Our technical training centre has a room fitted out for laser navigation, but nothing to drive in it.
We need a wheeled robot platform that finds its own way there, built in-house, one a year.

1. It works in dry rooms up to 30 °C, on flat floors and door ramps up to 1:25.
2. It passes a 700 mm door, goes under benches 650 mm high and turns round within a circle of 1.25 m.
3. Its mass is 45 kg at most, so that two people can carry it.
4. It travels at 0.15 m/s or more and knows its place and heading afresh at least every 1.5 seconds.
5. Our detectors are fixed to the walls, centred 560 mm above the floor. They answer each hit by a visible laser with a burst of 3 kHz tone on 27 MHz. The laser may not exceed 1 mW.
6. It carries our control computer: a Baby AT mainboard of 218 x 331 mm, two ISA cards of 160 x 105 mm and a 3.5 inch disk. Keyboard, monitor and serial lead plug in from outside. The computer lifts off as one unit, without tools, at 10 kg or less.
7. It runs for 3 hours on a charge at about 100 W. Our chargers suit 12 V lead-acid batteries, which must charge in place.
8. It stands safely with its batteries removed.
9. One blow from above stops wheels and laser but leaves the computer running. Nothing restarts by itself.
10. Trainees stand round it. Their fingers must not reach the running wheel drives from above, and a sideways push of 20 N on the highest part must do no harm.
11. Our training workshop builds it. This is a machining and sheet-metal shop with a wood router; it can't make moulds or press tools for a single vehicle.

**Design reasoning**

**What the room and the doors ask**

I estimate the mass at 38 kg and size the loads for it. Rolling at a coefficient of 0.025 takes 9.3 N, speeding up at 0.2 m/s² takes 7.6 N, and a 1:25 ramp takes 38 x 9.81 / 25 = 14.9 N. That makes 31.8 N in all. With two driven wheels of 130 mm, each needs 15.9 N x 0.065 m = 1.03 N m.

**Where the axle goes**

Two driven wheels steer by their difference in speed, so the vehicle turns about the middle of their axle. With the axle 100 mm from one end of a 1000 x 500 mm deck, the far corners would sweep a radius of √(900² + 250²) = 934 mm, a circle of 1.87 m. At mid-length the radius is 559 mm and the circle 1.12 m, so the axle goes there.

The computer rides at one end and the batteries at the other, over two low swivel castors. The computer with its antenna is about 8.9 kg at 341 mm from the axle, or 3.0 kg m. The batteries are 13.6 kg at about 380 mm, or 5.2 kg m. The difference puts the centre of gravity some 60 mm toward the castors, and the drive wheels keep about 85 per cent of the weight for grip.

The deck is 15 mm plywood. It is routed in one sheet with all its slots, seats and holes, and needs no welded frame.

**Standing without batteries**

With the batteries out, the balance reverses and the deck tips. A flat acetal skid under the computer end catches it after 33 mm. If I allow 8 mm for sag, 25 mm of clearance remains. A 1:25 ramp that starts under the axle has risen 498 / 25 = 20 mm at the skid's far edge.

**Wheel drives: a step fine enough, a shaft strong enough**

Stepper motors let the computer count distance without encoders. The chosen size 23 motor holds 1.1 N m and gives about 0.55 N m at 90 rpm. Driving a wheel directly, it would have almost nothing over the 1.03 N m needed, and each full step would be π x 130 / 200 = 2.0 mm. Steel gears of 20 and 60 teeth, module 1, bring the step to 0.68 mm and the torque to 1.65 N m before losses. I rate it at 1.5. At 30 rpm the wheel runs 0.20 m/s.

The wheel has its own 10 mm axle of C45 in two 6000 bearings, centred 44 mm apart, so the motor carries no weight. The wheel load is 0.85 x 38 x 9.81 / 2 = 158 N, 34 mm outside the outer bearing. That bearing takes 158 x 78 / 44 = 280 N. The axle sees 32 x 158 x 34 / (π x 10³) = 55 MPa, or 165 MPa with a notch factor of 3, against a bending endurance of about 250 MPa for this steel.

The two gears' teeth are thinned by 0.08 mm each, so they would bind if the centres came 0.16 / (2 tan 20°) = 0.22 mm too close. Dowels in reamed holes therefore link motor plate, gear housing, gear plate and bearing block. The housing is an aluminium arch that also closes the gears in from above.

The tyres stand up to 27 mm outside the deck's tabs, where fingers would reach them from above. A guard of bent 2 mm aluminium therefore bridges each wheel, 7 mm above the tyre, and is bolted to the deck. It ends 314 mm from the centre line, 2 mm short of the axle's end, so it adds no width.

**A beam that turns while the laser stands still**

Turning the laser itself would need slip rings. Instead it stands in the bottom of a bearing housing and shines up a hollow mast to a mirror at 45°, which throws the beam out level at 560 mm. The mast stands on the axle's middle, so a turn on the spot doesn't move it sideways.

A motor on the mast's axis would block the beam. It sits 90 mm aside and drives through acetal gears of 30 and 90 teeth. It gives 0.13 x 3 = 0.39 N m at one turn a second. Spinning up the mast, with an estimated inertia of 0.0005 kg m², takes about 0.003 N m in a second. Bare gears could draw a finger in where they mesh, so an acetal hood on the case's lid covers that place.

The mast's thin bearings are centred 33 mm apart. A 20 N push on the mirror's top edge, 584 mm up, loads the upper one with 20 x 383.5 / 33 = 232 N, against a rating of 3.4 kN. The scanner case's lid and floor are 3 mm thick, against 1.5 mm for its walls, to stiffen the mast's footing. A flag and a light barrier mark each turn.

**Hearing the detectors under a low ceiling**

A quarter-wave rod for 27 MHz is 2.8 m long. Under a 650 mm bench only a short antenna with a loading coil fits. It is a steel tube of 80 mm on an insulating base over a copper plate, on top of the computer. Its top is at 520.5 mm, 39.5 mm below the beam, so the beam passes over it all round. It only receives. A small board turns the tone into a pulse. One cycle of the tone lasts 0.33 ms, which is 0.12° of the sweep.

**Two boxes of flat plates**

A folded case saves corner angles, but its walls can't be fitted out flat on the bench. I use flat laser-cut aluminium panels on sawn 20 x 20 x 3 mm angles: 12 panels and 24 angles for both cases. Sockets, switches and fans go onto the walls before the cases are closed. The computer case is 308 x 424 x 195 mm. It rests by its weight in four acetal corner feet with sloped rims and has two handles.

**Batteries, stop and leads**

One battery for everything would let motor surges reach the computer, so there are two. The 30 Ah one feeds motors and laser, and the 15 Ah one the computer and radio. The stop button is on the computer's lid. It breaks the coil of a self-holding relay, and only the reset button brings the motor supply back. The motors' leads run from the scanner case, which holds the drivers. The leads to both lids have loops that let the lids rise 200 mm.

**Making one**

Panels and plates are laser-cut, and the motor mounts, wheel guards and card brackets are also bent. Gear housings, bearing blocks and the gear hood are milled; scanner housing, spindle, axles and antenna base are turned; gears are hobbed. The antenna's copper cap is spun. Motors, wheels, castors, bearings, batteries, straps, mainboard, cards and radio are bought. Six circuit boards are our own: three motor drivers, relay, interface and hit board.

**Order of work**

Castors, skid and feet go on the deck first. Each drive is built on the bench, bolted down under a clamp bar and given its wheel and guard. The scanner case follows, then the computer, the batteries with their straps, and the leads, with the fuses last.

**Check against the brief**

- Ramp: met for clearance, with 5 mm left if the sag, which is to be measured, stays at 8 mm, and for torque, 1.5 against 1.03 N m. The 30 mm castor wheels will dislike raised thresholds.
- Heat: to be tested. 11.5 W through 6 K/W puts a wheel driver's chip at 99 °C in a 30 °C room, against a limit of 130 °C. The scanner's driver has no fan of its own: 9.2 W through 9 K/W make 113 °C. Warm case air comes on top; a third fan is the remedy.
- Size: met. It is 632 of 700 mm wide over the axle ends and 584 of 650 mm high, with a turning circle of 1.12 of 1.25 m.
- Mass: met by estimate, 38 of 45 kg.
- Speed: met, 0.20 against 0.15 m/s.
- Fix: the mast turns once a second, against 1.5 s, so the rate is met if three detectors answer. Accuracy and radio range are to be tested. The vehicle moves 0.2 m during one sweep, which the step count must correct. Beam height is met on level floors, at 560 mm; on a 1:25 ramp it strays 40 mm per metre, so there the vehicle must go by step count alone.
- Laser: not shown. Its rating of 1 mW is the limit itself, with no margin, so its output is to be measured and a stronger module exchanged.
- Computer: met. Mainboard, cards and disk fit; keyboard, monitor and serial lead plug in through the far wall. It unplugs by hand and weighs an estimated 8.9 of 10 kg with its antenna. Opening its lid takes 14 screws.
- Power: 5.2 + 3.4 A is 103 W under way, so about 100 W is met, but the brakes listed below will add to it. Standing with all coils holding takes 7 + 3.4 A, or 125 W, which misses it.
- Run time: three hours under way take 15.6 of 30 Ah and 10.2 of 15 Ah. Three hours with all coils holding take 21 Ah. Lead-acid batteries give only about three quarters of their rating at such currents, so it is met under way for the large one. The small one, with some 11.3 Ah, the large one with coils holding, and aged batteries are to be tested; one that falls short must be larger.
- Charging in place: met, through a plug and a socket.
- Batteries out: met, on the skid, with the centre of gravity about 120 mm along the 478 mm from axle to skid.
- Stop: met on level floors, where it rolls on for 0.2² / (2 x 0.025 x 9.81) = 0.08 m, missed on 1:25 ramps, where 14.9 N pulls against 9.3 N of rolling resistance and the vehicle can roll away because it has no brake. The button's top is only 291 mm above the floor, so one must stoop; the buyer is to say whether that will do.
- Fingers: met from above, for the gears of the wheel drives by their housings and for the wheels by their guards. From the side the tyres can still be touched. The mast's gears are covered where they mesh; the rest of the large one runs in the open, with about 10 N at the teeth. Whether the guards need side plates and that gear a full cover is to be asked of the buyer.
- Push: met for the bearings, for the mast with 3 MPa at its foot, and for tipping, 20 x 0.584 = 11.7 against 38 x 9.81 x 0.06 = 22 N m. The lid's spring and the mirror's glue are to be tested.
- Workshop: met for the mechanical parts, with no moulds or press tools. The six circuit boards must be etched elsewhere.

The batteries sit in a rebate 2 mm deep, which alone wouldn't hold them when carrying tilts the vehicle. A buckled strap through two slots in the deck therefore ties each one down.

**What is to be done next**

These changes aren't in the model that follows yet, and the first holds up its release:

1. Each wheel motor needs a spring-applied brake on the motor supply, so that the stop button sets it. Its hold must exceed 14.9 / 2 x 0.065 / 3 = 0.16 N m; its size, the power it adds under way and the room it leaves for the leads and the fan between motor and scanner case are to be worked out.
2. When the vehicle stands, the computer must set the brakes and switch off the wheel motors' coils. Their two chips alone save 2 x 11.5 = 23 W, so 125 W becomes 102 W.
3. The buyer is to say whether the bare circuit boards may be bought.

design.py (build123d, millimetres) builds the pieces and their assembly, and ends with product, the parts list, where each made piece names the folder of its shop programs. Its other words: bodies: what moves as one, the first standing still; joins: how the copies of a body hold; joints: a tree, each at 0 in the pose drawn; couples: gears, screws, belts and cables; rolls: how it runs on the floor; cables: drawn only; order: each copy with the way it comes from, and how far; show: about six seconds of the product at work; along: threaded on before the wire is fixed; in_place: wound, tied or threaded where it sits; yearly: how many are made in a year; spec: the ratings, loads, sizes and flows of such a product; drives: what moves each axis. Part 1 of 4:

FILE: design.py
"""A laser-navigated vehicle on a plywood deck, with two stepper-driven wheels and a rotating mirror mast."""
import math
from functools import cache

from build123d import *


# Navigation: the mast sweeps a level beam round the room. Detectors that are fixed at surveyed places on its walls answer each hit with a burst of tone
# on 27 MHz. Antenna, radio and hit board turn the burst into a pulse at the port card; its delay after the index pulse is that detector's bearing, and
# three bearings give place and heading once a second. The detectors belong to the room

UP, DOWN = (Align.CENTER, Align.CENTER, Align.MIN), (Align.CENTER, Align.CENTER, Align.MAX)
SIDES = (-1, 1)  # near, far
CLEAR = {3: 3.4, 4: 4.5, 5: 5.5, 6: 6.6}  # clearance holes
CLOSE = 3.1  # the hole of an M3 screw that also clocks its piece
PITCH = {3: 0.5, 4: 0.7, 5: 0.8, 6: 1, 8: 1.25, 16: 2}  # coarse threads
EDGE = 0.5  # lead-in chamfer

# ---- Deck
DECK_L, DECK_W, DECK_T, DECK_TOP = 1000, 500, 15, 52
DECK_Z = DECK_TOP - DECK_T
TAB_L, TAB_OUT = 144, 275  # a tab under each drive
SLOT_L, SLOT_IN, ROUTER_R = 104, 184, 4  # the gear dips through a slot
CASTOR_X, CASTOR_Y, CASTOR_BOLTS = 918, 175, 65
CASTOR_WHEEL_D, CASTOR_WHEEL_W, CASTOR_TRAIL, CASTOR_PLATE, CASTOR_T = 30, 16, 14, 80, 2
SKID_X, SKID_D, SKID_H, SKID_R, SKID_SCREWS, SKID_SUNK = 22, 40, 4, 2, 20, 1
WOOD_HEAD, WOOD_PILOT = 6, 2  # wood screws of 3

# ---- Wheel drives. Stations (_S) count outward from the centre line; x and y from the axle, y up.
AXLE_X, WHEEL_D, WHEEL_W, WHEEL_S, RIM_D, WEB_T = 500, 130, 20, 282, 108, 16
AXLE_Z = WHEEL_D / 2
MODULE, PINION_TEETH, GEAR_TEETH, BACKLASH = 1, 20, 60, 0.08
MOTOR_Y = MODULE * (PINION_TEETH + GEAR_TEETH) / 2
NEMA23 = dict(side=56.4, long=56, pitch=47.14, pilot=38.1, boss=1.6, shaft=6.35, out=21, front=5, rear=14, corner=4, hole=5.1)
NEMA17 = dict(side=42.3, long=34, pitch=31, pilot=22, boss=2, shaft=5, out=24, front=8, rear=9, corner=4.5, hole=3)
FLAT, FLAT_L = 0.5, 15  # on the motors' D shafts
PLATE_T, MOUNT_S, MOUNT_W, MOUNT_H, MOUNT_FOOT, MOUNT_R = 4, 178, 128, 94, 38, 4
MOUNT_BOLT_X, MOUNT_BOLT_IN, MOUNT_CORNER, MOUNT_PILOT = 48, 24, 2, NEMA23["pilot"] + 0.05
ARCH_W, ARCH_LOW, ARCH_TOP, ARCH_R, ARCH_L, ARCH_TAP = 92, -12, 60, 26, 24, 10  # the gear housing keeps fingers out of the mesh
ARCH_SPAN, ARCH_ROOF, ARCH_INNER_R, KEY_HOLE = 68, 54, 18, 4
ARCH_SCREWS = [(x, y) for x in (-40, 40) for y in (4, 32)]
# Dowels in reamed holes lead from the motor's pilot to the bearing bore. They hold the centre distance within 0.1; the teeth would bind at 0.22 under.
DOWEL_D, ARCH_DOWELS, BLOCK_DOWELS, BLOCK_DOWEL_L, BLOCK_REAMED = 4, [(-40, 18), (40, 18)], [(-20, 4.5), (20, 4.5)], 12, 9
GEAR_PLATE_S, GEAR_PLATE_HOLE = MOUNT_S + PLATE_T + ARCH_L, 20
BLOCK_S, BLOCK_W, BLOCK_L, BLOCK_SUNK, BLOCK_LIP, BLOCK_BOLT_X, BLOCK_TAP = GEAR_PLATE_S + PLATE_T, 56, 56, 6, 4, 20, 10
BLOCK_LOW = DECK_TOP - BLOCK_SUNK - AXLE_Z
BLOCK_SCREWS = [(x, y) for x in (-20, 20) for y in (-11, 20)]
BEARING_D, BEARING_OD, BEARING_W = 10, 26, 8  # bearing 6000
SLEEVE_L, SLEEVE_BORE, SLEEVE_PLAY, SLEEVE_EDGE = BLOCK_L - BLOCK_LIP - 2 * BEARING_W, 22, 0.2, 0.3
BAR_S, BAR_W, POST_H, POST_D, THICK_POST_D = 239, 26, 50, 16, 22
POSTS, THICK_POST = [(-80, BAR_S), (62, 265)], (86, BAR_S)  # x from the axle, station
BAR_BOLTS = [*POSTS, THICK_POST, (-BLOCK_BOLT_X, BAR_S), (BLOCK_BOLT_X, BAR_S)]
PINION_S, PINION_HUB_D, PINION_HUB_L, PINION_W, PINION_SCREW = MOUNT_S + PLATE_T, 16, 8, 12, 4
GEAR_S, GEAR_W, GEAR_L, GEAR_HUB_D, END_PLAY = 190, 10, 17, 18, 0.2
SPACER_L, SPACER_BORE, SPACER_EDGE, COLLAR_D = BLOCK_S - GEAR_S - GEAR_L - END_PLAY, 10.2, 0.2, 14
KEY_W, KEY_L, KEY_S, KEY_IN_SHAFT, KEY_IN_HUB = 3, 16, 199, 1.8, 1.4  # DIN 6885 A
CLIP_T, CLIP_GROOVE_D, CLIP_GROOVE_W = 1, 9.6, 1.1  # DIN 471
AXLE_S, COLLAR_S, HUB_S, THREAD_S, AXLE_END_S, AXLE_THREAD = 186, BLOCK_S + BLOCK_L - BLOCK_LIP, 272, 300, 316, 8
HUB_D, HUB_FLANGE_D, HUB_FLANGE_T, HUB_SCREW, AXLE_FLAT_L = 22, 56, 3, 5, 6
HUB_L = WHEEL_S + (WHEEL_W + WEB_T) / 2 + HUB_FLANGE_T - HUB_S
GUARD_S, GUARD_W, GUARD_T, GUARD_HALF, GUARD_GAP, GUARD_R = 222, 92, 2, 100, 7, 3  # it bridges clamp bar and wheel, and keeps fingers off the tyre
GUARD_FOOT, GUARD_FOOT_W, GUARD_BOLT_X, GUARD_BOLT_IN = 22, 26, 114, 14

# ---- Cases: flat panels screwed to corner angles
SHEET, ANGLE_HOLE = 1.5, 12
ANGLE, ANGLE_T, ANGLE_GAP = 20, 3, 0.5
WALLS = {"near": ((0, -1, 0), (1, 0, 0)), "far": ((0, 1, 0), (-1, 0, 0)), "front": ((1, 0, 0), (0, 1, 0)),
         "rear": ((-1, 0, 0), (0, -1, 0)), "lid": ((0, 0, 1), (1, 0, 0)), "floor": ((0, 0, -1), (1, 0, 0))}  # outward, and along
EDGES = {"upright": [(a, b) for a in ("near", "far") for b in ("front", "rear")],
         "long": [(a, b) for b in ("floor", "lid") for a in ("near", "far")],
         "cross": [(a, b) for b in ("floor", "lid") for a in ("front", "rear")]}


def row(count, pitch, middle=0):
    return [middle + (k - (count - 1) / 2) * pitch for k in range(count)]


def grid(middle, dx, dy):
    return [(x, y) for x in row(2, dx, middle[0]) for y in row(2, dy, middle[1])]


def ring(diameter, count, start=0):
    return [polar(diameter / 2, start + 360 * k / count) for k in range(count)]


def polar(radius, degrees, middle=(0, 0)):
    return middle[0] + radius * math.cos(math.radians(degrees)), middle[1] + radius * math.sin(math.radians(degrees))


def facing(point, way, along=None):
    """A place at a point, with its z along way."""
    return Plane(origin=point, x_dir=along, z_dir=way).location


class Case:
    """A place on a wall is (x, z) on near and far, (y, z) on front and rear, (x, y) on lid and floor; these two are as thick as plates says."""

    def __init__(self, x0, x1, width, z0, z1, plates, rows):
        self.x0, self.x1, self.y1, self.z0, self.z1, self.plates, self.rows = x0, x1, width / 2, z0, z1, plates, rows
        self.centre, self.size = Vector((x0 + x1) / 2, 0, (z0 + z1) / 2), Vector(x1 - x0, width, z1 - z0)

    def thick(self, wall):
        return self.plates if wall in ("lid", "floor") else SHEET

    def inner(self, way):
        return abs(self.size.dot(Vector(way))) - 2 * (self.plates if Vector(way).Z else SHEET)

    def plane(self, wall):
        out, along = WALLS[wall]
        return Plane(self.centre + Vector(out) * self.inner(out) / 2, along, out)

    def point(self, wall, at, out=0):
        o, (a, b) = self.plane(wall).origin, at
        spot = (a, o.Y, b) if wall in ("near", "far") else (o.X, a, b) if wall in ("front", "rear") else (a, b, o.Z)
        return Vector(spot) + Vector(WALLS[wall][0]) * out

    def flat(self, wall, at):
        return tuple(self.plane(wall).to_local_coords(self.point(wall, at)))[:2]

    def outside(self, wall, at, out=0):
        return facing(self.point(wall, at, self.thick(wall) + out), *WALLS[wall])

    def inside(self, wall, at, inward=0):
        return facing(self.point(wall, at, -inward), -Vector(WALLS[wall][0]), -Vector(WALLS[wall][1]))

    def panel_size(self, wall):
        x, y, z = self.size
        return (x, y) if wall in ("lid", "floor") else (x if wall in ("near", "far") else y - 2 * SHEET, z - 2 * self.plates)

    def angle_length(self, kind):
        return self.inner((0, 0, 1)) if kind == "upright" else self.inner((1, 0, 0) if kind == "long" else (0, 1, 0)) - 2 * (ANGLE + ANGLE_GAP)

    def angle_places(self, kind):
        normals = [(Vector(WALLS[a][0]), Vector(WALLS[b][0])) for a, b in EDGES[kind]]
        return [facing(self.centre + a * self.inner(a) / 2 + b * self.inner(b) / 2, b.cross(a), -b) for a, b in normals]

    @cache
    def screws(self):
        """Wall, the wall that meets it there, and the point under the head."""
        found = []
        for kind, pairs in EDGES.items():
            for (a, b), place in zip(pairs, self.angle_places(kind)):
                found += [(a, b, (place * Pos(ANGLE_HOLE, -self.thick(a), t)).position) for t in self.rows[kind][0]]
                found += [(b, a, (place * Pos(-self.thick(b), ANGLE_HOLE, t)).position) for t in self.rows[kind][1]]
        return found


FOOT_L, FOOT_H, FOOT_BASE, FOOT_WALL, FOOT_PLAY, FOOT_RELIEF, FOOT_SINK = 36, 13, 5, 4.5, 0.5, 4, 6.4
FOOT_LEAD, FOOT_SLOPE, FOOT_LEAD_R = 3, 30, 4  # the rim guides the case in from 3.5 aside
FOOT_SCREWS = [(12, 22), (22, 12)]  # from the case's corner
COMPUTER = Case(5, 313, 424, DECK_TOP + FOOT_BASE, 252, SHEET, {"upright": (row(5, 39), row(4, 38)), "long": (row(5, 52), row(3, 104)), "cross": (row(6, 65), row(4, 108))})
SCANNER_LEG, SCANNER_PLATE = 15, 3  # lid and floor bear a push on the mast; shims under the legs set it plumb
SCANNER = Case(436, 660, 144, DECK_TOP + SCANNER_LEG, 231, SCANNER_PLATE, {"upright": (row(3, 70), row(2, 70)), "long": (row(2, 142), row(2, 142)), "cross": (row(2, 76), row(2, 76))})

# ---- Computer case
HANDLE_X, HANDLE_PITCH, HANDLE_H, HANDLE_D, HANDLE_R, HANDLE_TAP = 170, 84, 42, 12, 16, 14
HANDLE_Y = COMPUTER.y1 - SHEET - ANGLE_HOLE
HANDLE_SCREWS = grid((HANDLE_X, 0), HANDLE_PITCH, 2 * HANDLE_Y)
SWITCHES, POT, RESET, KEYLOCK, LAMP = [(120, 196), (120, 124)], (120, 160), (120, 96), (60, 140), (60, 96)  # the key switches the motor rail, and reset starts it
STOP, STOP_HOLE, STOP_HEAD_D, STOP_DEEP = (42, 153), 22.3, 30, 34  # on the lid, at the vehicle's far rear corner, to be struck from above
BANANAS, DSUB, DSUB_SCREWS = [(-149, 196), (-149, 215), (-130, 215)], (-72, 216), 47  # plus, minus, and plus for the charger
DSUB_SHELL, DSUB_BACK, DSUB_HOLE, DSUB_SLOPE, DSUB_FLANGE, DSUB_HOOD = (38, 8.4, 7), (41.3, 10.7, 4), (42.5, 11.4), 10, 4, 45  # IEC 60807-3, shell size 3
ROUND_SOCKETS = [(y, 220) for y in row(4, 38, 29)]  # three for signals, and the stop loop's
STANDOFF, PCB_T = 10, 1.6
# Baby AT mainboard. Its places count from the corner by the first slot: along the edge that faces the far wall, and away from that edge.
MAINBOARD, MAINBOARD_SIZE, MAINBOARD_STANDOFF = (52, 196), (218, 331), 20
MAINBOARD_HOLES = [(x, -y) for x in (16.5, 141) for y in (10.2, 165.1, 317.5)]  # Baby AT pattern
KEYBOARD_X, KEYBOARD_UP, KEYBOARD_HOLE = 178, 10, 20  # DIN socket
ISA_X, ISA_Y, ISA_PITCH, ISA_SLOTS, ISA_L, ISA_H, ISA_DEEP = 6.4, -90, 20.32, 8, 140, 15, 8  # ISA card slots
CARD_SLOTS, CARD_L, CARD_H, CARD_HOLE = (6, 4), 160, 105, (82, 92)  # port card and video card
VIDEO_SOCKETS, VIDEO_FLANGE, VIDEO_SHELL, VIDEO_HOLE = (27, 62), (12.5, 31), (8.4, 17), (12, 20.5)  # monitor and serial port, D-sub shell size 1
BRACKET_W, BRACKET_FOOT, BRACKET_L, BRACKET_HOLE = 16, 22, 30, 14
DISK, DISK_SIZE, DISK_HOLES = (100, 160), (146, 101.6, 25.4), grid((-9.5, 0), 44.45, 95.25)  # 3.5 inch bay
UNC_D, UNC_PITCH, UNC_L, UNC_HOLE = 3.5, 0.794, 6.35, 4  # the disk's screws, 6-32 UNC
CONVERTER, CONVERTER_SIZE, CONVERTER_HOLES = (-95, 160), (159, 98, 38), (120, 66)
RADIO, RADIO_SIZE, RADIO_HOLES = (114, 140), (150, 115, 35), (90, 60)
FAN, FAN_S, FAN_T, FAN_PITCH, FAN_BORE = (70, 170), 60, 15, 50, 57
VENT_W, VENT_L, VENT_PITCH = 4, 18, 8

# ---- Antenna
TOP_SIZE, TOP_GAP, TOP_SCREWS = (256, 270, 22), 8, (200, 220)
TOP_HOLE, TOP_Z = 36, COMPUTER.z1 + TOP_GAP  # room for fingers round the antenna's plug
GROUND_SIZE, GROUND_R, GROUND_Z = (160, 140), 12, TOP_Z + TOP_SIZE[2]
BASE_Z, BASE_FLANGE_D, BASE_FLANGE_T, BASE_BLEND, BASE_D, BASE_H = GROUND_Z + SHEET, 98, 2, 9, 78, 55
BASE_SPIGOT, BASE_SCREWS, BASE_TAP, TUBE_SCREWS = 20, ring(56, 4, 45), 12, (90, 180)
BASE_BORE, BASE_ROOM_D, BASE_ROOM_L = 14, 20, 16  # room for the socket's nut and cup
FEED_D, FEED_R, FEED_ANGLE, FEED_Z = 6, 24, 115, 45  # the way of the coil's lead out to the tag on the tube
TUBE_D, TUBE_T, TUBE_L, BANDS, BAND_ANGLE, BAND_TAIL = 80, 2, 182, (380, 424), -15, 26
CAP_T, CAP_H, CAP_R = 0.8, 25, 4
COIL_D, COIL_L, COIL_THREAD, COIL_STUD, COIL_TAP, COIL_BORE, COIL_TERMINAL = 30, 60, 16, 16, 20, 8, (12, 6, 6)  # terminal: radius, across, high
GROUND_HOLE, TNC_SHANK, TNC_THREAD, TNC_FLANGE, TNC_BARREL, TNC_SHANK_L, TNC_CUP, TNC_GRIP, TNC_PLUG_L = 9.7, 9.5, 11.1, 2, 10, 7, 12, 7, 24  # TNC bulkhead socket
TAG_T, TAG_D, TAG_W, TAG_L, TAG_EYE = 0.3, 7, 3.5, 14, 1.6

# ---- Scanner
MAST_D, MIRROR_Z, BEAM_ANGLE = 40, 560, 36
MAST_T, WINDOW_D, MAST_SEAT_D, MAST_SEAT_L = 2, 14, 36.4, 26  # the foot is bored and faced square to the tube
MIRROR_SIZE, MIRROR_SHIFT = (85, 40, 3), 12  # it lies on the milled mitre, with a fillet of epoxy round the tube
SCAN_MODULE, SCAN_GEAR_TEETH, SCAN_PINION_TEETH, SCAN_BACKLASH, SCAN_GEAR_W, SCAN_GEAR_Z = 1.5, 90, 30, 0.15, 8, 247
SCAN_MOTOR = (AXLE_X + SCAN_MODULE * (SCAN_GEAR_TEETH + SCAN_PINION_TEETH) / 2, 0)
SPOKES, SPOKE_W, SPOKE_HUB_D, SPOKE_RIM_D, SPOKE_R = 4, 14, 66, 116, 4
SCAN_HUB_D, SCAN_HUB_L, SCAN_SCREW = 20, 10, 3
SCAN_PINION_Z = SCAN_GEAR_Z - SCAN_HUB_L
SCAN_BORE_L = SCANNER.z1 - SCANNER_PLATE + NEMA17["out"] - SCAN_PINION_Z  # the pinion's blind bore seats on the shaft's end, level with the gear
MAST_Z = SCAN_GEAR_Z + SCAN_GEAR_W
RACE_D, RACE_OD, RACE_W, RACE_LIP, RACE_SPAN = 40, 52, 7, 48, 40  # thin section bearings
HOUSING_D, HOUSING_L, HOUSING_FLANGE_D, HOUSING_FLANGE_T, HOUSING_RELIEF, BOSS_D, BOSS_L = 60, 53, 78, 6, 8, 24, 36
HOUSING_TOP, HOUSING_SCREWS, COVER_SCREWS = SCANNER.z1 + HOUSING_FLANGE_T, ring(70, 4, 45), ring(70, 4)
SPINDLE_TAIL, SPINDLE_BORE, SHOULDER_D, SPINDLE_FLANGE_D, SPINDLE_FLANGE_T, SPIGOT_L = 5, 20, 43.5, 58, 5, 25
SNAP_T, SNAP_GROOVE_D, SNAP_GROOVE_W, SNAP_OD = 1.5, 38.5, 1.6, 43  # snap ring SW 40
# The last screw of each ring is out of step and has a close hole, so gear and mast fit one way only against the index flag.
GEAR_SCREWS, MAST_SCREWS, MAST_SCREW_UP = [polar(25, a) for a in (45, 135, 225, 330)], (60, 180, 315), 13
LASER_D, LASER_L, LASER_BORE, LASER_LIP, LASER_LIP_D = 12, 35, 14, 2, 10  # it stands on a lip
LASER_Z = HOUSING_TOP - HOUSING_L - BOSS_L + LASER_LIP
LASER_SCREWS = [(a, -HOUSING_L - down) for down in (8, 24) for a in (0, 120, 240)]  # two rings of three aim the beam along the mast's axis
FLAG_T, FLAG_W, FLAG_FROM, FLAG_TO, FLAG_SCREWS, FLAG_ANGLE = 1, 10, 42, 78, (47, 57), 180
FLAG_DROP = 4  # on spacers, it passes this far under the pinion's teeth
FLAG_Z = SCAN_GEAR_Z - FLAG_DROP - FLAG_T
BARRIER_R, BARRIER_ANGLE, BARRIER_SIZE, BARRIER_SCREWS, BARRIER_TAP = 82, -26, (20, 14, 21), 10, 8
HOOD_R, HOOD_T, HOOD_GAP, HOOD_FRONT, HOOD_TAP, HOOD_SCREWS = 27, 3, 2, (37, 40), 8, [(32, -14), (32, 14)]  # over the pinion and the mesh; places count from the pinion
LEGS = grid((SCANNER.centre.X, 0), 122, 84)
CONTROL_HOLE, MOTOR_HOLE, POWER_HOLE, GROMMET_D, GROMMET_BORE = (-32, 192), (0, 160), (620, 164), 20, 15
SCANNER_FANS, SCANNER_OUTLETS = [(488, 122), (549, 122)], [(12, (0, 118), 36), (5, (28, 190), 26)]  # outlets: slots, middle, length
TIE_W, TIE_T, TIE_HEAD, BUNDLES = 3.6, 1.2, (4.6, 6.4, 6.2), (9.6, 12.8, 11.2)  # a tie behind each of the scanner's grommets takes the pull
SUPPLY, SUPPLY_SIZE, SUPPLY_SCREWS = (532, 133), (66, 68, 16), [(25, -26), (25, 26), (-25, 0)]

# ---- Boards: size, screw holes, and the places of their sockets
DRIVER_SIZE, DRIVER_HOLES, DRIVERS = (58, 110), grid((0, 0), 48, 90), row(3, 61, SCANNER.centre.X)
DRIVER_SOCKETS = {"control": (-8, -48), "power": (10, -47), "motor": (-6, -9)}
BRIDGE_Y, BRIDGE_PITCH, BRIDGE_ROWS, BRIDGE_BACK, BRIDGE_SCREW, BRIDGE_HOLE = 17, 1.27, 5.08, 9.6, 21, 1  # Multiwatt 15
BRIDGE_PINS = [((k - 7) * BRIDGE_PITCH, BRIDGE_ROWS * (k % 2)) for k in range(15)]
SINK_SIZE, SINK_BASE, SINK_TAP = (36, 25, 70), 8, 8
SINK_FEET = [(x, SINK_BASE / 2) for x in row(2, 24)]
SINK_HOLES = [(x, BRIDGE_Y + BRIDGE_BACK + y) for x, y in SINK_FEET]
RELAY_AT, RELAY_SIZE, RELAY_HOLES, RELAY_SPACER = (611, -172), (66, 90), grid((0, 0), 52, 76), 20
RELAY_SOCKETS = {"battery": (10, 27), "out": (-10, 27), "stop": (-24, 8), "bond": (24, 14)}
INTERFACE_AT, INTERFACE_SIZE, INTERFACE_HOLES = (0, 121), (120, 84), grid((0, 0), 90, 52)
INTERFACE_SOCKETS = {"in": (-26, -32), "index": (-50, 2), "laser": (30, 33), **{f"fan {k}": (u, 33) for k, u in enumerate(row(2, 11, 13.5))},
                     **{f"driver {k}": (50, v) for k, v in enumerate(row(3, 13))}, **{f"signal {k}": (u, -33) for k, u in enumerate(row(3, 14, 9))}}
HIT_AT, HIT_SIZE, HIT_HOLES = (236, 135), (70, 50), grid((0, 0), 60, 40)  # inside the computer's far wall
HIT_SOCKETS = {"card": (-14, 18), "squelch": (0, -18), "audio": (16, -18)}
PLUG_H = 9  # where the leads leave a board's socket

# ---- Batteries: middle, case, lid
TRAY_DEEP, TRAY_PLAY = 2, 0.5  # a rebate in the deck keeps them from sliding
BATTERY_Z = DECK_TOP - TRAY_DEEP
LARGE_AT, LARGE_SIZE, LARGE_LID, LARGE_NOTCH, LARGE_CAPS = (883, 41), (176, 102, 182), 24, (30, 12), [(x, -13) for x in row(6, 28)]
VENT_AT, VENT_BORE = (40, (LARGE_SIZE[1] + 1) / 2, LARGE_LID / 2), 5
SMALL_AT, SMALL_SIZE, SMALL_LID, SMALL_CROWN, SMALL_CAPS = (875, -49), (194, 74, 116), 6, (140, 66, 12), [(x, 22) for x in row(6, 22, -6)]
POLE_W, POLE_H, BATTERY_R, LUG_T, LUG_NECK, LUG_BARREL, LUG_L = 14, 14, 5, 0.8, 11, 4, 21.5
POLES = [(LARGE_AT[0] + x, LARGE_AT[1] + 36, BATTERY_Z + LARGE_SIZE[2] + LARGE_LID - LARGE_NOTCH[1]) for x in row(2, 146)] \
    + [(SMALL_AT[0] + x, SMALL_AT[1] - 17, BATTERY_Z + SMALL_SIZE[2] + SMALL_LID) for x in row(2, 166)]  # plus and minus of the large one, minus and plus of the small
LUGS = [(1, 170, 0), (0, 185, 0), (2, 15, 0), (3, 205, 0), (1, 30, 1)]  # pole, heading, and rings under it
BOOT_D, BOOT_BORE, BOOT_LOW, BOOT_TOP, BOOT_T, BOOT_SNOUT = 20, 17.1, -8, 7, 1.2, 7.4  # over each plus pole; heights count from the pole's top
RIB_PITCH, RIB_W, RIB_H, RIB_FROM = 66, 4, 0.8, 4  # on the small battery's long faces
STRAP_W, STRAP_T, STRAP_GAP, STRAP_SLOT, STRAP_SLOT_OUT, BUCKLE, BUCKLE_Z = 15, 1.5, 1, 22, 4, (8, 20, 30), 60
LARGE_STRAP_Y, SMALL_STRAP_Y = LARGE_AT[1] - 34, SMALL_AT[1] + 3.5  # beside the cell caps
STRAP_SLOTS = [(at[0] + side * (size[0] / 2 + STRAP_SLOT_OUT), y) for at, size, y in ((LARGE_AT, LARGE_SIZE, LARGE_STRAP_Y), (SMALL_AT, SMALL_SIZE, SMALL_STRAP_Y)) for side in SIDES]
FUSE_D, FUSE_L, TAPE_SIZE, WIDE_TAPE_SIZE = 15, 50, (10.5, 13, 19), (8.5, 16, 38)  # tape: bore, outside, length


def section(*points):
    """Half the section of a round piece, from (diameter, z)."""
    with BuildSketch(Plane.XZ) as half:
        with BuildLine():
            Polyline([(d / 2, z) for d, z in points], close=True)
        make_face()
    return half.sketch


def rims(builder, *which):
    """The circular edges at (diameter, z)."""
    return [e for e in builder.edges().filter_by(GeomType.CIRCLE) if any(abs(2 * e.radius - d) < 0.01 and abs(e.arc_center.Z - z) < 0.01 for d, z in which)]


def radial(diameter, degrees, z):
    """A place on a round face, with its z pointing outward."""
    return facing((*polar(diameter / 2, degrees), z), (*polar(1, degrees), 0), (0, 0, 1))


def toothed(module, teeth, backlash, z=0):
    """The outline of an involute spur gear of 20 degrees, with a tooth on +x."""
    pitch, pressure = module * teeth / 2, math.radians(20)
    base, tip, root = pitch * math.cos(pressure), pitch + module, pitch - 1.25 * module
    involute = lambda a: math.tan(a) - a
    half = lambda r: math.degrees((math.pi * module / 2 - backlash) / (2 * pitch) + involute(pressure) - involute(math.acos(min(base / r, 1))))
    low, step = root + 0.3 * module, 360 / teeth
    foot = half(low) + math.degrees(0.25 * module / root)
    with BuildLine() as tooth:
        for way in (-1, 1):
            Line(polar(root, way * foot), polar(low, way * half(low)))
            ThreePointArc(*(polar(r, way * half(r)) for r in (low, pitch, tip)))
        ThreePointArc(*(polar(tip, way * half(tip)) for way in (-1, 0, 1)))
        Line(polar(root, foot), polar(root, step - foot))
    with BuildSketch(Plane.XY.offset(z)) as outline:
        make_face([edge.rotate(Axis.Z, k * step) for k in range(teeth) for edge in tooth.edges()])
    return outline.sketch


# ======== Made pieces: deck

def both_sides(points):
    """Deck places from (x from the axle, station)."""
    return [(AXLE_X + x, side * s) for side in SIDES for x, s in points]


CASTORS = [(CASTOR_X, side * CASTOR_Y) for side in SIDES]
CASTOR_HOLES = [p for at in CASTORS for p in grid(at, CASTOR_BOLTS, CASTOR_BOLTS)]
MOUNT_HOLES = both_sides([(x, MOUNT_S - MOUNT_BOLT_IN) for x in (-MOUNT_BOLT_X, MOUNT_BOLT_X)])
GUARD_HOLES = both_sides([(x, GUARD_S + GUARD_BOLT_IN) for x in (-GUARD_BOLT_X, GUARD_BOLT_X)])
SKID_HOLES = [(SKID_X, y) for y in row(2, SKID_SCREWS)]
FOOT_PLACES = [Location((x, y, DECK_TOP), (0, 0, turn)) for x, y, turn in
               ((COMPUTER.x0, -COMPUTER.y1, 0), (COMPUTER.x1, -COMPUTER.y1, 90), (COMPUTER.x1, COMPUTER.y1, 180), (COMPUTER.x0, COMPUTER.y1, 270))]
FOOT_HOLES = [tuple((place * Pos(p)).position)[:2] for place in FOOT_PLACES for p in FOOT_SCREWS]
RELAY_POSTS = [(RELAY_AT[0] + x, RELAY_AT[1] + y) for x, y in RELAY_HOLES]
DECK_HOLES = {WOOD_PILOT: FOOT_HOLES + RELAY_POSTS + SKID_HOLES, CLEAR[4]: LEGS, CLEAR[5]: CASTOR_HOLES + MOUNT_HOLES + GUARD_HOLES, CLEAR[6]: both_sides(BAR_BOLTS)}
SEAT_W = BLOCK_W + 0.4
SMALL_TRAY, LARGE_TRAY = (grid(at, size[0] + 2 * TRAY_PLAY, size[1] + 2 * TRAY_PLAY)[::3] for at, size in ((SMALL_AT, SMALL_SIZE), (LARGE_AT, LARGE_SIZE)))  # two corners of each


def battery_tray():
    ((left, near), (right, step)), ((inset, _), (_, far)) = SMALL_TRAY, LARGE_TRAY
    with BuildSketch(Plane.XY.offset(DECK_T)) as tray:
        Polygon((left, near), (right, near), (right, far), (inset, far), (inset, step), (left, step), align=None)
        fillet(tray.vertices(), BATTERY_R)
    return tray.sketch


def make_deck():
    with BuildPart() as deck:
        with BuildSketch() as board:
            Rectangle(DECK_L, DECK_W, align=(Align.MIN, Align.CENTER))
            with Locations((AXLE_X, 0)):
                Rectangle(TAB_L, 2 * TAB_OUT)
            fillet([v for v in board.vertices() if 0 < v.X < DECK_L and abs(v.Y) < TAB_OUT - 1], ROUTER_R + 1)  # the cutter's radius
            with Locations(both_sides([(0, (SLOT_IN + BLOCK_S) / 2)])):
                RectangleRounded(SLOT_L, BLOCK_S - SLOT_IN, ROUTER_R + 0.5, mode=Mode.SUBTRACT)
            with Locations(STRAP_SLOTS):
                SlotOverall(STRAP_SLOT, 2 * ROUTER_R + 1, rotation=90, mode=Mode.SUBTRACT)
        extrude(amount=DECK_T)
        with Locations([(x, y, DECK_T) for x, y in both_sides([(0, (BLOCK_S + TAB_OUT) / 2)])]):  # seats of the bearing blocks
            Box(SEAT_W, TAB_OUT - BLOCK_S + 2, BLOCK_SUNK, align=DOWN, mode=Mode.SUBTRACT)
        extrude(battery_tray(), -TRAY_DEEP, mode=Mode.SUBTRACT)
        for d, places in DECK_HOLES.items():
            with Locations(places):
                Hole(d / 2)
    return deck.part


SKID_SINKS = [facing((0, y, -SKID_H), (0, 0, -1)) for y in row(2, SKID_SCREWS)]


def make_skid():
    with BuildPart() as skid:
        Cylinder(SKID_D / 2, SKID_H, align=DOWN)
        fillet(skid.edges().group_by(Axis.Z)[0], SKID_R)
        with Locations(SKID_SINKS):
            CounterSinkHole(CLEAR[3] / 2, WOOD_HEAD / 2 + SKID_SUNK, SKID_H, 90)
    return skid.part


FOOT_LEAD_H = FOOT_LEAD / math.tan(math.radians(FOOT_SLOPE))


def make_case_foot():
    """The case's corner stands on the origin."""
    corner = -FOOT_WALL - FOOT_PLAY
    with BuildPart() as foot:
        with Locations((corner, corner)):
            Box(FOOT_L, FOOT_L, FOOT_H, align=Align.MIN)
        fillet(foot.edges().filter_by(Axis.Z), 2)
        with Locations((-FOOT_PLAY, -FOOT_PLAY, FOOT_BASE)):
            Box(FOOT_L, FOOT_L, FOOT_H, align=Align.MIN, mode=Mode.SUBTRACT)
            Cylinder(FOOT_RELIEF / 2, FOOT_H, align=UP, mode=Mode.SUBTRACT)  # room for the sharp corner
        with BuildSketch(Plane.XY.offset(FOOT_H)):  # lead-in
            with Locations((-FOOT_PLAY - FOOT_LEAD, -FOOT_PLAY - FOOT_LEAD)):
                RectangleRounded(2 * FOOT_L, 2 * FOOT_L, FOOT_LEAD_R, align=Align.MIN)
        extrude(amount=-FOOT_LEAD_H, taper=FOOT_SLOPE, mode=Mode.SUBTRACT)
        with Locations([(x, y, FOOT_BASE) for x, y in FOOT_SCREWS]):
            CounterSinkHole(CLEAR[3] / 2, FOOT_SINK / 2, FOOT_BASE, 90)
    return foot.part


# ======== Made pieces: wheel drives

def make_motor_mount():
    floor = DECK_TOP - AXLE_Z
    with BuildPart() as mount:
        with BuildSketch(Plane.YZ) as bent:
            Polygon((floor, -MOUNT_FOOT), (floor + PLATE_T, -MOUNT_FOOT), (floor + PLATE_T, 0), (floor + MOUNT_H, 0), (floor + MOUNT_H, PLATE_T), (floor, PLATE_T), align=None)
            fillet(bent.vertices().sort_by_distance((floor + PLATE_T, 0, 0))[0], MOUNT_R)
            fillet([v for v in bent.vertices() if abs(v.X - floor) + abs(v.Y - PLATE_T) < 0.01], MOUNT_R + PLATE_T)
        extrude(amount=MOUNT_W / 2, both=True)
        fillet(mount.edges().filter_by(Axis.Z).group_by(Axis.Y)[-1], MOUNT_CORNER)
        with Locations((0, MOTOR_Y)):  # NEMA 23 face
            Hole(MOUNT_PILOT / 2)
            with GridLocations(NEMA23["pitch"], NEMA23["pitch"], 2, 2):
                Hole(2)
        with Locations(ARCH_SCREWS):
            Hole(CLEAR[4] / 2)
        with Locations(ARCH_DOWELS):
            Hole(DOWEL_D / 2)
        with Locations([facing((x, floor + PLATE_T, -MOUNT_BOLT_IN), (0, 1, 0)) for x in (-MOUNT_BOLT_X, MOUNT_BOLT_X)]):
            Hole(CLEAR[5] / 2, PLATE_T)
    return mount.part


def arch(width, low, top, radius):
    with BuildSketch() as outline:
        with Locations((0, low)):
            Rectangle(width, top - low, align=(Align.CENTER, Align.MIN))
        fillet(outline.vertices().group_by(Axis.Y)[-1], radius)
    return outline.sketch


KEY_PLACE = facing((0, ARCH_TOP, PINION_HUB_L / 2), (0, 1, 0))


def make_gear_housing():
    with BuildPart() as housing:
        extrude(arch(ARCH_W, ARCH_LOW, ARCH_TOP, ARCH_R), ARCH_L)
        extrude(arch(ARCH_SPAN, ARCH_LOW, ARCH_ROOF, ARCH_INNER_R), ARCH_L, mode=Mode.SUBTRACT)
        with Locations(ARCH_SCREWS):
            Hole((4 - PITCH[4]) / 2)
        with Locations([facing((x, y, z), (0, 0, way)) for x, y in ARCH_SCREWS for z, way in ((0, -1), (ARCH_L, 1))]):
            Hole(2, ARCH_TAP)
        with Locations(ARCH_DOWELS):
            Hole(DOWEL_D / 2)
        with Locations(KEY_PLACE):  # a key reaches the pinion's set screw
            Hole(KEY_HOLE / 2, ARCH_TOP - ARCH_ROOF)
    return housing.part


def make_gear_plate():
    with BuildPart() as plate:
        extrude(arch(ARCH_W, BLOCK_LOW, ARCH_TOP, ARCH_R), PLATE_T)
        fillet(plate.edges().filter_by(Axis.Z).group_by(Axis.Y)[0], 3)
        Hole(GEAR_PLATE_HOLE / 2)
        with Locations(ARCH_SCREWS + BLOCK_SCREWS):
            Hole(CLEAR[4] / 2)
        with Locations(ARCH_DOWELS + BLOCK_DOWELS):
            Hole(DOWEL_D / 2)
    return plate.part


def make_clamp_bar():
    """x from the axle, y outward from the bar's middle line."""
    (left, _), (ear_x, ear_s), right = *POSTS, THICK_POST[0]
    with BuildPart() as bar:
        with BuildSketch() as outline:
            with Locations(((left + right) / 2, 0)):
                RectangleRounded(right - left + POST_D + 6, BAR_W, 6)
            with Locations((ear_x, (ear_s - BAR_S) / 2)):
                SlotCenterToCenter(ear_s - BAR_S, POST_D + 2, rotation=90)
            fillet([v for v in outline.vertices() if abs(v.Y - BAR_W / 2) < 0.01 and abs(v.X - ear_x) < POST_D], 3)
        extrude(amount=PLATE_T)
        with Locations([(x, s - BAR_S) for x, s in BAR_BOLTS]):
            Hole(CLEAR[6] / 2)
    return bar.part


def make_wheel_guard():
    """A strip with four bends; beyond the deck's edge it has no feet."""
    floor, roof, side = DECK_TOP - AXLE_Z, WHEEL_D / 2 + GUARD_GAP, GUARD_HALF + GUARD_T
    half = [(GUARD_HALF, roof), (GUARD_HALF, floor), (side + GUARD_FOOT, floor), (side + GUARD_FOOT, floor + GUARD_T), (side, floor + GUARD_T), (side, roof + GUARD_T)]
    with BuildPart() as guard:
        with BuildSketch() as bent:
            Polygon(*half, *((-x, y) for x, y in half[::-1]), align=None)
            for radius, bends in ((GUARD_R, half[::4]), (GUARD_R + GUARD_T, half[1::4])):
                fillet([v for v in bent.vertices() if any(abs(abs(v.X) - x) + abs(v.Y - y) < 0.01 for x, y in bends)], radius)
        extrude(amount=GUARD_W)
        with Locations((0, floor, GUARD_FOOT_W)):
            Box(3 * side, GUARD_T + GUARD_R + 1, GUARD_W, align=(Align.CENTER, Align.MIN, Align.MIN), mode=Mode.SUBTRACT)
        with Locations([facing((x, floor + GUARD_T, GUARD_BOLT_IN), (0, 1, 0)) for x in (-GUARD_BOLT_X, GUARD_BOLT_X)]):
            Hole(CLEAR[5] / 2, GUARD_T)
    return guard.part


def bush(outer, bore, length, edge=EDGE):
    with BuildPart() as round_piece:
        Cylinder(outer / 2, length, align=UP)
        chamfer(round_piece.edges().filter_by(GeomType.CIRCLE), edge)
        Hole(bore / 2)
    return round_piece.part


def make_post():
    return bush(POST_D, CLEAR[6], POST_H)


def make_thick_post():
    return bush(THICK_POST_D, CLEAR[6], POST_H)


def make_axle_sleeve():
    return bush(BEARING_OD - SLEEVE_PLAY, SLEEVE_BORE, SLEEVE_L, SLEEVE_EDGE)


def make_gear_spacer():
    return bush(COLLAR_D, SPACER_BORE, SPACER_L, SPACER_EDGE)


BLOCK_HIGH = DECK_TOP + POST_H - AXLE_Z


def make_bearing_block():
    with BuildPart() as block:
        with Locations((0, (BLOCK_LOW + BLOCK_HIGH) / 2)):
            Box(BLOCK_W, BLOCK_HIGH - BLOCK_LOW, BLOCK_L, align=UP)
        with Locations(Rot(180, 0, 0)):
            CounterBoreHole(GEAR_PLATE_HOLE / 2, BEARING_OD / 2, BLOCK_L - BLOCK_LIP)  # H7, for both bearings 6000
        chamfer(rims(block, (BEARING_OD, 0)), EDGE)
        with Locations([facing((x, y, 0), (0, 0, -1)) for x, y in BLOCK_SCREWS]):
            Hole(2, BLOCK_TAP)
        with Locations([facing((x, y, 0), (0, 0, -1)) for x, y in BLOCK_DOWELS]):
            Hole(DOWEL_D / 2, BLOCK_REAMED)
            Hole(DOWEL_D / 2 - 0.1, BLOCK_REAMED + 1)  # room for the reamer's chips
        with Locations([facing((x, BLOCK_HIGH, BAR_S - BLOCK_S), (0, 1, 0)) for x in (-BLOCK_BOLT_X, BLOCK_BOLT_X)]):
            Hole(CLEAR[6] / 2)
    return block.part


def make_axle():
    groove, collar, hub, thread, end = (s - AXLE_S for s in (GEAR_S, COLLAR_S, HUB_S, THREAD_S, AXLE_END_S))
    seat = BEARING_D - 0.03
    with BuildPart() as axle:
        revolve(section((0, 0), (BEARING_D, 0), (BEARING_D, collar), (COLLAR_D, collar), (COLLAR_D, hub), (seat, hub), (seat, thread),
                        (AXLE_THREAD, thread), (AXLE_THREAD, end), (0, end)), Axis.Z)
        chamfer(rims(axle, (BEARING_D, 0), (COLLAR_D, collar), (COLLAR_D, hub), (seat, thread)), EDGE)
        chamfer(rims(axle, (AXLE_THREAD, end)), 1)
        revolve(section((CLIP_GROOVE_D, groove - CLIP_GROOVE_W), (COLLAR_D, groove - CLIP_GROOVE_W), (COLLAR_D, groove), (CLIP_GROOVE_D, groove)), Axis.Z, mode=Mode.SUBTRACT)
        with BuildSketch(Plane.YZ.offset(BEARING_D / 2 - KEY_IN_SHAFT)):  # keyway
            with Locations((0, KEY_S - AXLE_S)):
                SlotOverall(KEY_L, KEY_W, rotation=90)
        extrude(amount=KEY_W, mode=Mode.SUBTRACT)
        with Locations((BEARING_D / 2 - FLAT, 0, hub + HUB_SCREW)):  # flat for the hub's set screw
            Box(BEARING_D, BEARING_D, AXLE_FLAT_L, align=(Align.MIN, Align.CENTER, Align.CENTER), mode=Mode.SUBTRACT)
    return axle.part


HUB_PILOT = HUB_D - 0.3
WHEEL_SCREWS = ring(40, 3, 60)  # they carry the torque, and go in from behind


def make_wheel_hub():
    flange = HUB_L - HUB_FLANGE_T
    with BuildPart() as hub:
        revolve(section((BEARING_D, 0), (HUB_PILOT, 0), (HUB_PILOT, flange), (HUB_FLANGE_D, flange), (HUB_FLANGE_D, HUB_L), (BEARING_D, HUB_L)), Axis.Z)
        chamfer(rims(hub, (BEARING_D, 0), (HUB_PILOT, 0), (HUB_FLANGE_D, HUB_L)), EDGE)
        with Locations(radial(HUB_PILOT, 0, HUB_SCREW)):
            Hole(2, HUB_D / 2)
        with Locations(WHEEL_SCREWS):
            Hole(1.5)
    return hub.part


def pinion(module, teeth, backlash, width, hub, hub_length, bore, screw, deep=None):
    with BuildPart() as wheel:
        Cylinder(hub / 2, hub_length, align=UP)
        Hole(bore / 2)
        chamfer(rims(wheel, (hub, 0), (bore, 0)), EDGE)
        extrude(toothed(module, teeth, backlash, hub_length), width, dir=(0, 0, 1))
        with Locations(Rot(180, 0, 0)):
            Hole(bore / 2, deep)
        with Locations(radial(hub, 90, hub_length / 2)):
            Hole(screw / 2, hub / 2)
    return wheel.part


def make_drive_pinion():
    return pinion(MODULE, PINION_TEETH, BACKLASH, PINION_W, PINION_HUB_D, PINION_HUB_L, NEMA23["shaft"], PINION_SCREW)


def make_drive_gear():
    with BuildPart() as gear:
        extrude(toothed(MODULE, GEAR_TEETH, BACKLASH), GEAR_W, dir=(0, 0, 1))
        Cylinder(GEAR_HUB_D / 2, GEAR_L, align=UP)
        Hole(BEARING_D / 2)
        chamfer(rims(gear, (GEAR_HUB_D, GEAR_L), (BEARING_D, GEAR_L)), EDGE)
        Box(BEARING_D / 2 + KEY_IN_HUB, KEY_W, GEAR_L, align=(Align.MIN, Align.CENTER, Align.MIN), mode=Mode.SUBTRACT)
    return gear.part


# ======== Made pieces: cases

def angle(case, kind, handle=()):
    """Leg along x on the first wall, leg along y on the second; tapped M3."""
    with BuildPart() as bar:
        with BuildSketch():
            Rectangle(ANGLE, ANGLE_T, align=Align.MIN)
            Rectangle(ANGLE_T, ANGLE, align=Align.MIN)
        extrude(amount=case.angle_length(kind) / 2, both=True)
        with Locations([facing((ANGLE_HOLE, 0, t), (0, -1, 0)) for t in case.rows[kind][0]] + [facing((0, ANGLE_HOLE, t), (-1, 0, 0)) for t in case.rows[kind][1]]):
            Hole(1.5, ANGLE_T)
        for t in handle:
            with Locations(facing((0, ANGLE_HOLE, t), (-1, 0, 0))):
                Hole(CLEAR[4] / 2, ANGLE_T)
    return bar.part


HANDLE_ROW = row(2, HANDLE_PITCH, HANDLE_X - COMPUTER.centre.X)


def make_computer_upright():
    return angle(COMPUTER, "upright")


def make_computer_long_angle():
    return angle(COMPUTER, "long")


def make_near_handle_angle():
    return angle(COMPUTER, "long", HANDLE_ROW)


def make_far_handle_angle():
    return angle(COMPUTER, "long", [-t for t in HANDLE_ROW])


def make_computer_cross_angle():
    return angle(COMPUTER, "cross")


def make_scanner_upright():
    return angle(SCANNER, "upright")


def make_scanner_long_angle():
    return angle(SCANNER, "long")


def make_scanner_cross_angle():
    return angle(SCANNER, "cross")


def dee(width, height):
    """The outline of a D-sub shell."""
    with BuildSketch() as outline:
        Trapezoid(width, height, 90 - DSUB_SLOPE)
        fillet(outline.vertices(), 2)
    return outline.sketch


def panel(case, wall, holes, slots=(), dsubs=()):
    """holes: diameter and places; slots: place, width, height and corner radius; dsubs: places."""
    with BuildPart() as sheet:
        with BuildSketch():
            Rectangle(*case.panel_size(wall))
            with Locations([tuple(case.plane(wall).to_local_coords(p))[:2] for w, _, p in case.screws() if w == wall]):
                Circle(CLEAR[3] / 2, mode=Mode.SUBTRACT)
            for d, places in holes.items():
                with Locations([case.flat(wall, p) for p in places]):
                    Circle(d / 2, mode=Mode.SUBTRACT)
            for at, width, height, corner in slots:
                with Locations(case.flat(wall, at)):
                    RectangleRounded(width, height, corner, mode=Mode.SUBTRACT)
            for at in dsubs:
                with Locations(case.flat(wall, at)):
                    add(dee(*DSUB_HOLE), mode=Mode.SUBTRACT)
        extrude(amount=case.thick(wall))
    return sheet.part


def vents(count, middle, length=VENT_L):
    return [((a, middle[1]), VENT_W, length, 1.5) for a in row(count, VENT_PITCH, middle[0])]


def grille(middle):
    return [((middle[0] + x, middle[1]), VENT_W, round(2 * math.sqrt((FAN_BORE / 2) ** 2 - (abs(x) + VENT_W / 2) ** 2)), 1.5) for x in row(7, VENT_PITCH - 1)]


MAINBOARD_POSTS = [(MAINBOARD[0] + x, MAINBOARD[1] + y) for x, y in MAINBOARD_HOLES]
MAINBOARD_Z = COMPUTER.z0 + SHEET + MAINBOARD_STANDOFF
KEYBOARD = (MAINBOARD[0] + KEYBOARD_X, MAINBOARD_Z + PCB_T + KEYBOARD_UP)  # on the far wall
CARD_XS, CARD_Y, CARD_Z = [MAINBOARD[0] + ISA_X + k * ISA_PITCH for k in CARD_SLOTS], MAINBOARD[1] + ISA_Y, MAINBOARD_Z + PCB_T + ISA_H - ISA_DEEP
CARD_WALL = COMPUTER.y1 - SHEET - CARD_Y  # from a slot's middle to the far wall
BRACKETS, BRACKET_REACH = [(x - PCB_T / 2, CARD_Z + CARD_HOLE[1]) for x in CARD_XS], CARD_WALL - CARD_HOLE[0]
BRACKET_SCREWS = [(x - BRACKET_HOLE, z) for x, z in BRACKETS]
VIDEO_HOLES = [(CARD_XS[1] + (PCB_T + VIDEO_FLANGE[0]) / 2, CARD_Z + up) for up in VIDEO_SOCKETS]
HIT_POSTS = [(HIT_AT[0] + u, HIT_AT[1] + v) for u, v in HIT_HOLES]
DSUB_HOLES = [(y, DSUB[1]) for y in row(2, DSUB_SCREWS, DSUB[0])]
DISK_SCREWS = [(DISK[0] + u, DISK[1] + v) for u, v in DISK_HOLES]
ANTENNA = (COMPUTER.centre.X, 0)
DRIVER_POSTS = [(x + dx, dy) for x in DRIVERS for dx, dy in DRIVER_HOLES]
INTERFACE_POSTS = [(INTERFACE_AT[0] + u, INTERFACE_AT[1] + v) for u, v in INTERFACE_HOLES]
SUPPLY_HOLES = [(SUPPLY[0] - u, SUPPLY[1] + v) for u, v in SUPPLY_SCREWS]
SCAN_MOTOR_HOLES = grid(SCAN_MOTOR, NEMA17["pitch"], NEMA17["pitch"])
HOUSING_HOLES = [(AXLE_X + x, y) for x, y in HOUSING_SCREWS]
BARRIER_HOLES = [polar(r, BARRIER_ANGLE, (AXLE_X, 0)) for r in row(2, BARRIER_SCREWS, BARRIER_R)]
HOOD_HOLES = [(SCAN_MOTOR[0] + x, y) for x, y in HOOD_SCREWS]


def make_computer_floor():
    return panel(COMPUTER, "floor", {CLEAR[3]: MAINBOARD_POSTS})


def make_computer_lid():
    return panel(COMPUTER, "lid", {CLEAR[4]: HANDLE_SCREWS + grid(ANTENNA, *TOP_SCREWS), GROMMET_D: [ANTENNA], STOP_HOLE: [STOP]})


def make_computer_near_panel():
    return panel(COMPUTER, "near", {12.2: [*SWITCHES, RESET], 8.3: [POT, LAMP], 19.2: [KEYLOCK]})


def make_computer_far_panel():
    return panel(COMPUTER, "far", {CLEAR[3]: HIT_POSTS + BRACKET_SCREWS, CLEAR[4]: grid(FAN, FAN_PITCH, FAN_PITCH), KEYBOARD_HOLE: [KEYBOARD]},
                 grille(FAN) + [(at, *VIDEO_HOLE, 2) for at in VIDEO_HOLES])


def make_computer_front_panel():
    return panel(COMPUTER, "front", {8.2: BANANAS, 12.2: ROUND_SOCKETS, CLEAR[3]: DSUB_HOLES + grid(RADIO, *RADIO_HOLES)}, dsubs=[DSUB])


def make_computer_rear_panel():
    return panel(COMPUTER, "rear", {UNC_HOLE: DISK_SCREWS, CLEAR[3]: grid(CONVERTER, *CONVERTER_HOLES)}, vents(20, (CONVERTER[0], 94)))


def make_scanner_floor():
    return panel(SCANNER, "floor", {CLEAR[3]: DRIVER_POSTS, CLEAR[4]: LEGS}, [v for x in DRIVERS for v in vents(5, (x, 0), 2 * VENT_L)])


def make_scanner_lid():
    return panel(SCANNER, "lid", {HOUSING_D + 0.2: [(AXLE_X, 0)], NEMA17["pilot"] + 0.2: [SCAN_MOTOR], CLEAR[3]: SCAN_MOTOR_HOLES + HOUSING_HOLES + BARRIER_HOLES + HOOD_HOLES})


def make_scanner_near_panel():
    return panel(SCANNER, "near", {CLEAR[3]: SUPPLY_HOLES})


def make_scanner_far_panel():
    return panel(SCANNER, "far", {GROMMET_D: [POWER_HOLE], CLEAR[4]: [p for at in SCANNER_FANS for p in grid(at, FAN_PITCH, FAN_PITCH)]}, [v for at in SCANNER_FANS for v in grille(at)])


def make_scanner_front_panel():
    return panel(SCANNER, "front", {CLEAR[3]: INTERFACE_POSTS})


def make_scanner_rear_panel():
    return panel(SCANNER, "rear", {GROMMET_D: [CONTROL_HOLE, MOTOR_HOLE]}, [v for outlet in SCANNER_OUTLETS for v in vents(*outlet)])


def make_card_bracket():
    """The foot lies on the wall along -x; the leg rises beside the card, which is at +x."""
    with BuildPart() as bracket:
        with BuildSketch(Plane.XZ) as bent:
            Polygon((0, 0), (0, BRACKET_L), (-SHEET, BRACKET_L), (-SHEET, SHEET), (-BRACKET_FOOT, SHEET), (-BRACKET_FOOT, 0), align=None)
            fillet(bent.vertices().sort_by_distance((-SHEET, SHEET, 0))[0], SHEET)
            fillet(bent.vertices().sort_by_distance((0, 0, 0))[0], 2 * SHEET)
        extrude(amount=BRACKET_W / 2, both=True)
        with Locations((-BRACKET_HOLE, 0, SHEET), facing((0, 0, BRACKET_REACH), (1, 0, 0))):
            Hole(CLEAR[3] / 2, SHEET)
    return bracket.part


# ======== Made pieces: antenna

TOP_PILOT, TOP_PILOT_DEEP = 3, 16


def make_wooden_top():
    with BuildPart() as top:
        Box(*TOP_SIZE, align=UP)
        Hole(TOP_HOLE / 2)
        with Locations(BASE_SCREWS):
            Hole(CLEAR[4] / 2)
        with Locations([facing((x, y, 0), (0, 0, -1)) for x, y in grid((0, 0), *TOP_SCREWS)]):
            Hole(TOP_PILOT / 2, TOP_PILOT_DEEP)
    return top.part


def make_ground_plate():
    with BuildPart() as plate:
        with BuildSketch():
            RectangleRounded(*GROUND_SIZE, GROUND_R)
        extrude(amount=SHEET)
        Hole(GROUND_HOLE / 2)
        with Locations(BASE_SCREWS):
            Hole(CLEAR[4] / 2)
    return plate.part


TUBE_BORE = TUBE_D - 2 * TUBE_T
BASE_SPIGOT_D = TUBE_BORE - 0.4
FEED_HOLES = [(Pos(*polar(FEED_R, FEED_ANGLE), BASE_H + BASE_SPIGOT), BASE_H + BASE_SPIGOT - FEED_Z + FEED_D), (radial(BASE_D, FEED_ANGLE, FEED_Z), BASE_D / 2 - FEED_R + FEED_D)]

def make_antenna_base():
    top, spigot = BASE_H + BASE_SPIGOT, BASE_SPIGOT_D
    with BuildPart() as base:
        revolve(section((BASE_ROOM_D, 0), (BASE_FLANGE_D, 0), (BASE_FLANGE_D, BASE_FLANGE_T), (BASE_D, BASE_FLANGE_T), (BASE_D, BASE_H), (spigot, BASE_H),
                        (spigot, top), (BASE_BORE, top), (BASE_BORE, BASE_ROOM_L), (BASE_ROOM_D, BASE_ROOM_L)), Axis.Z)
        fillet(rims(base, (BASE_D, BASE_FLANGE_T)), BASE_BLEND)
        chamfer(rims(base, (spigot, top)), 1)
        with Locations((0, 0, top)):
            Hole(COIL_THREAD / 2, COIL_TAP)
        with Locations([facing((x, y, 0), (0, 0, -1)) for x, y in BASE_SCREWS]):
            Hole(2, BASE_TAP)
        with Locations([radial(spigot, a, BASE_H + BASE_SPIGOT / 2) for a in TUBE_SCREWS]):
            Hole(2, BASE_TAP)
        for place, deep in FEED_HOLES:
            with Locations(place):
                Hole(FEED_D / 2, deep)
    return base.part


def make_antenna_tube():
    with BuildPart() as tube:
        Cylinder(TUBE_D / 2, TUBE_L, align=UP)
        Hole(TUBE_BORE / 2)
        with Locations([radial(TUBE_D, a, BASE_SPIGOT / 2) for a in TUBE_SCREWS]):
            Hole(CLEAR[4] / 2, 2 * TUBE_T)
    return tube.part


CAP_D = TUBE_BORE - 0.2


def make_antenna_cap():
    with BuildPart() as cap:
        Cylinder(CAP_D / 2, CAP_H, align=UP)
        fillet(cap.edges().group_by(Axis.Z)[0], CAP_R + CAP_T)
        offset(amount=-CAP_T, openings=cap.faces().sort_by(Axis.Z)[-1])
    return cap.part


# ======== Made pieces: scanner

def make_scanner_housing():
    """The flange's top lies on z = 0."""
    floor, end = -RACE_SPAN - HOUSING_RELIEF, -HOUSING_L - BOSS_L
    with BuildPart() as housing:
        revolve(section((RACE_OD, 0), (HOUSING_FLANGE_D, 0), (HOUSING_FLANGE_D, -HOUSING_FLANGE_T), (HOUSING_D, -HOUSING_FLANGE_T), (HOUSING_D, -HOUSING_L),
                        (BOSS_D, -HOUSING_L), (BOSS_D, end), (LASER_LIP_D, end), (LASER_LIP_D, end + LASER_LIP), (LASER_BORE, end + LASER_LIP), (LASER_BORE, floor),
                        (RACE_LIP, floor), (RACE_LIP, -RACE_SPAN), (RACE_OD, -RACE_SPAN)), Axis.Z)
        chamfer(rims(housing, (RACE_OD, 0), (HOUSING_FLANGE_D, 0), (HOUSING_D, -HOUSING_L), (BOSS_D, end), (LASER_LIP_D, end)), EDGE)
        with Locations(HOUSING_SCREWS + COVER_SCREWS):
            Hole(1.5, HOUSING_FLANGE_T)
        with Locations([radial(BOSS_D, a, z) for a, z in LASER_SCREWS]):
            Hole(1.5, BOSS_D / 2)
    return housing.part


def make_scanner_sleeve():
    return bush(RACE_OD - SLEEVE_PLAY, RACE_LIP, RACE_SPAN - 2 * RACE_W, SLEEVE_EDGE)


def make_bearing_cover():
    with BuildPart() as cover:
        Cylinder(HOUSING_FLANGE_D / 2, SHEET, align=UP)
        Hole(RACE_LIP / 2)
        with Locations(COVER_SCREWS):
            Hole(CLEAR[3] / 2)
    return cover.part


MAST_BORE = MAST_D - 2 * MAST_T
SPIGOT_D = MAST_SEAT_D - 0.04
SPINDLE_FLANGE, SPINDLE_SEAT = SCAN_GEAR_Z - HOUSING_TOP, MAST_Z - HOUSING_TOP


def make_spindle():
    """The shoulder on the upper bearing lies on z = 0."""
    low, under, top = -RACE_SPAN - SPINDLE_TAIL, SPINDLE_FLANGE - SPINDLE_FLANGE_T, SPINDLE_SEAT + SPIGOT_L
    pilot, spigot = MAST_D - 0.05, SPIGOT_D
    with BuildPart() as spindle:
        revolve(section((SPINDLE_BORE, low), (RACE_D, low), (RACE_D, 0), (SHOULDER_D, 0), (SHOULDER_D, under), (SPINDLE_FLANGE_D, under), (SPINDLE_FLANGE_D, SPINDLE_FLANGE),
                        (pilot, SPINDLE_FLANGE), (pilot, SPINDLE_SEAT), (spigot, SPINDLE_SEAT), (spigot, top), (SPINDLE_BORE, top)), Axis.Z)
        chamfer(rims(spindle, (RACE_D, low), (pilot, SPINDLE_SEAT), (spigot, top)), EDGE)
        revolve(section((SNAP_GROOVE_D, -RACE_SPAN), (RACE_OD, -RACE_SPAN), (RACE_OD, -RACE_SPAN - SNAP_GROOVE_W), (SNAP_GROOVE_D, -RACE_SPAN - SNAP_GROOVE_W)), Axis.Z, mode=Mode.SUBTRACT)
        with Locations([(x, y, SPINDLE_FLANGE) for x, y in GEAR_SCREWS]):
            Hole(1.5, SPINDLE_FLANGE_T)
        with Locations([radial(spigot, a, SPINDLE_SEAT + MAST_SCREW_UP) for a in MAST_SCREWS]):
            Hole(1.5, spigot / 2)
    return spindle.part


FLAG_HOLES = [polar(r, FLAG_ANGLE) for r in FLAG_SCREWS]
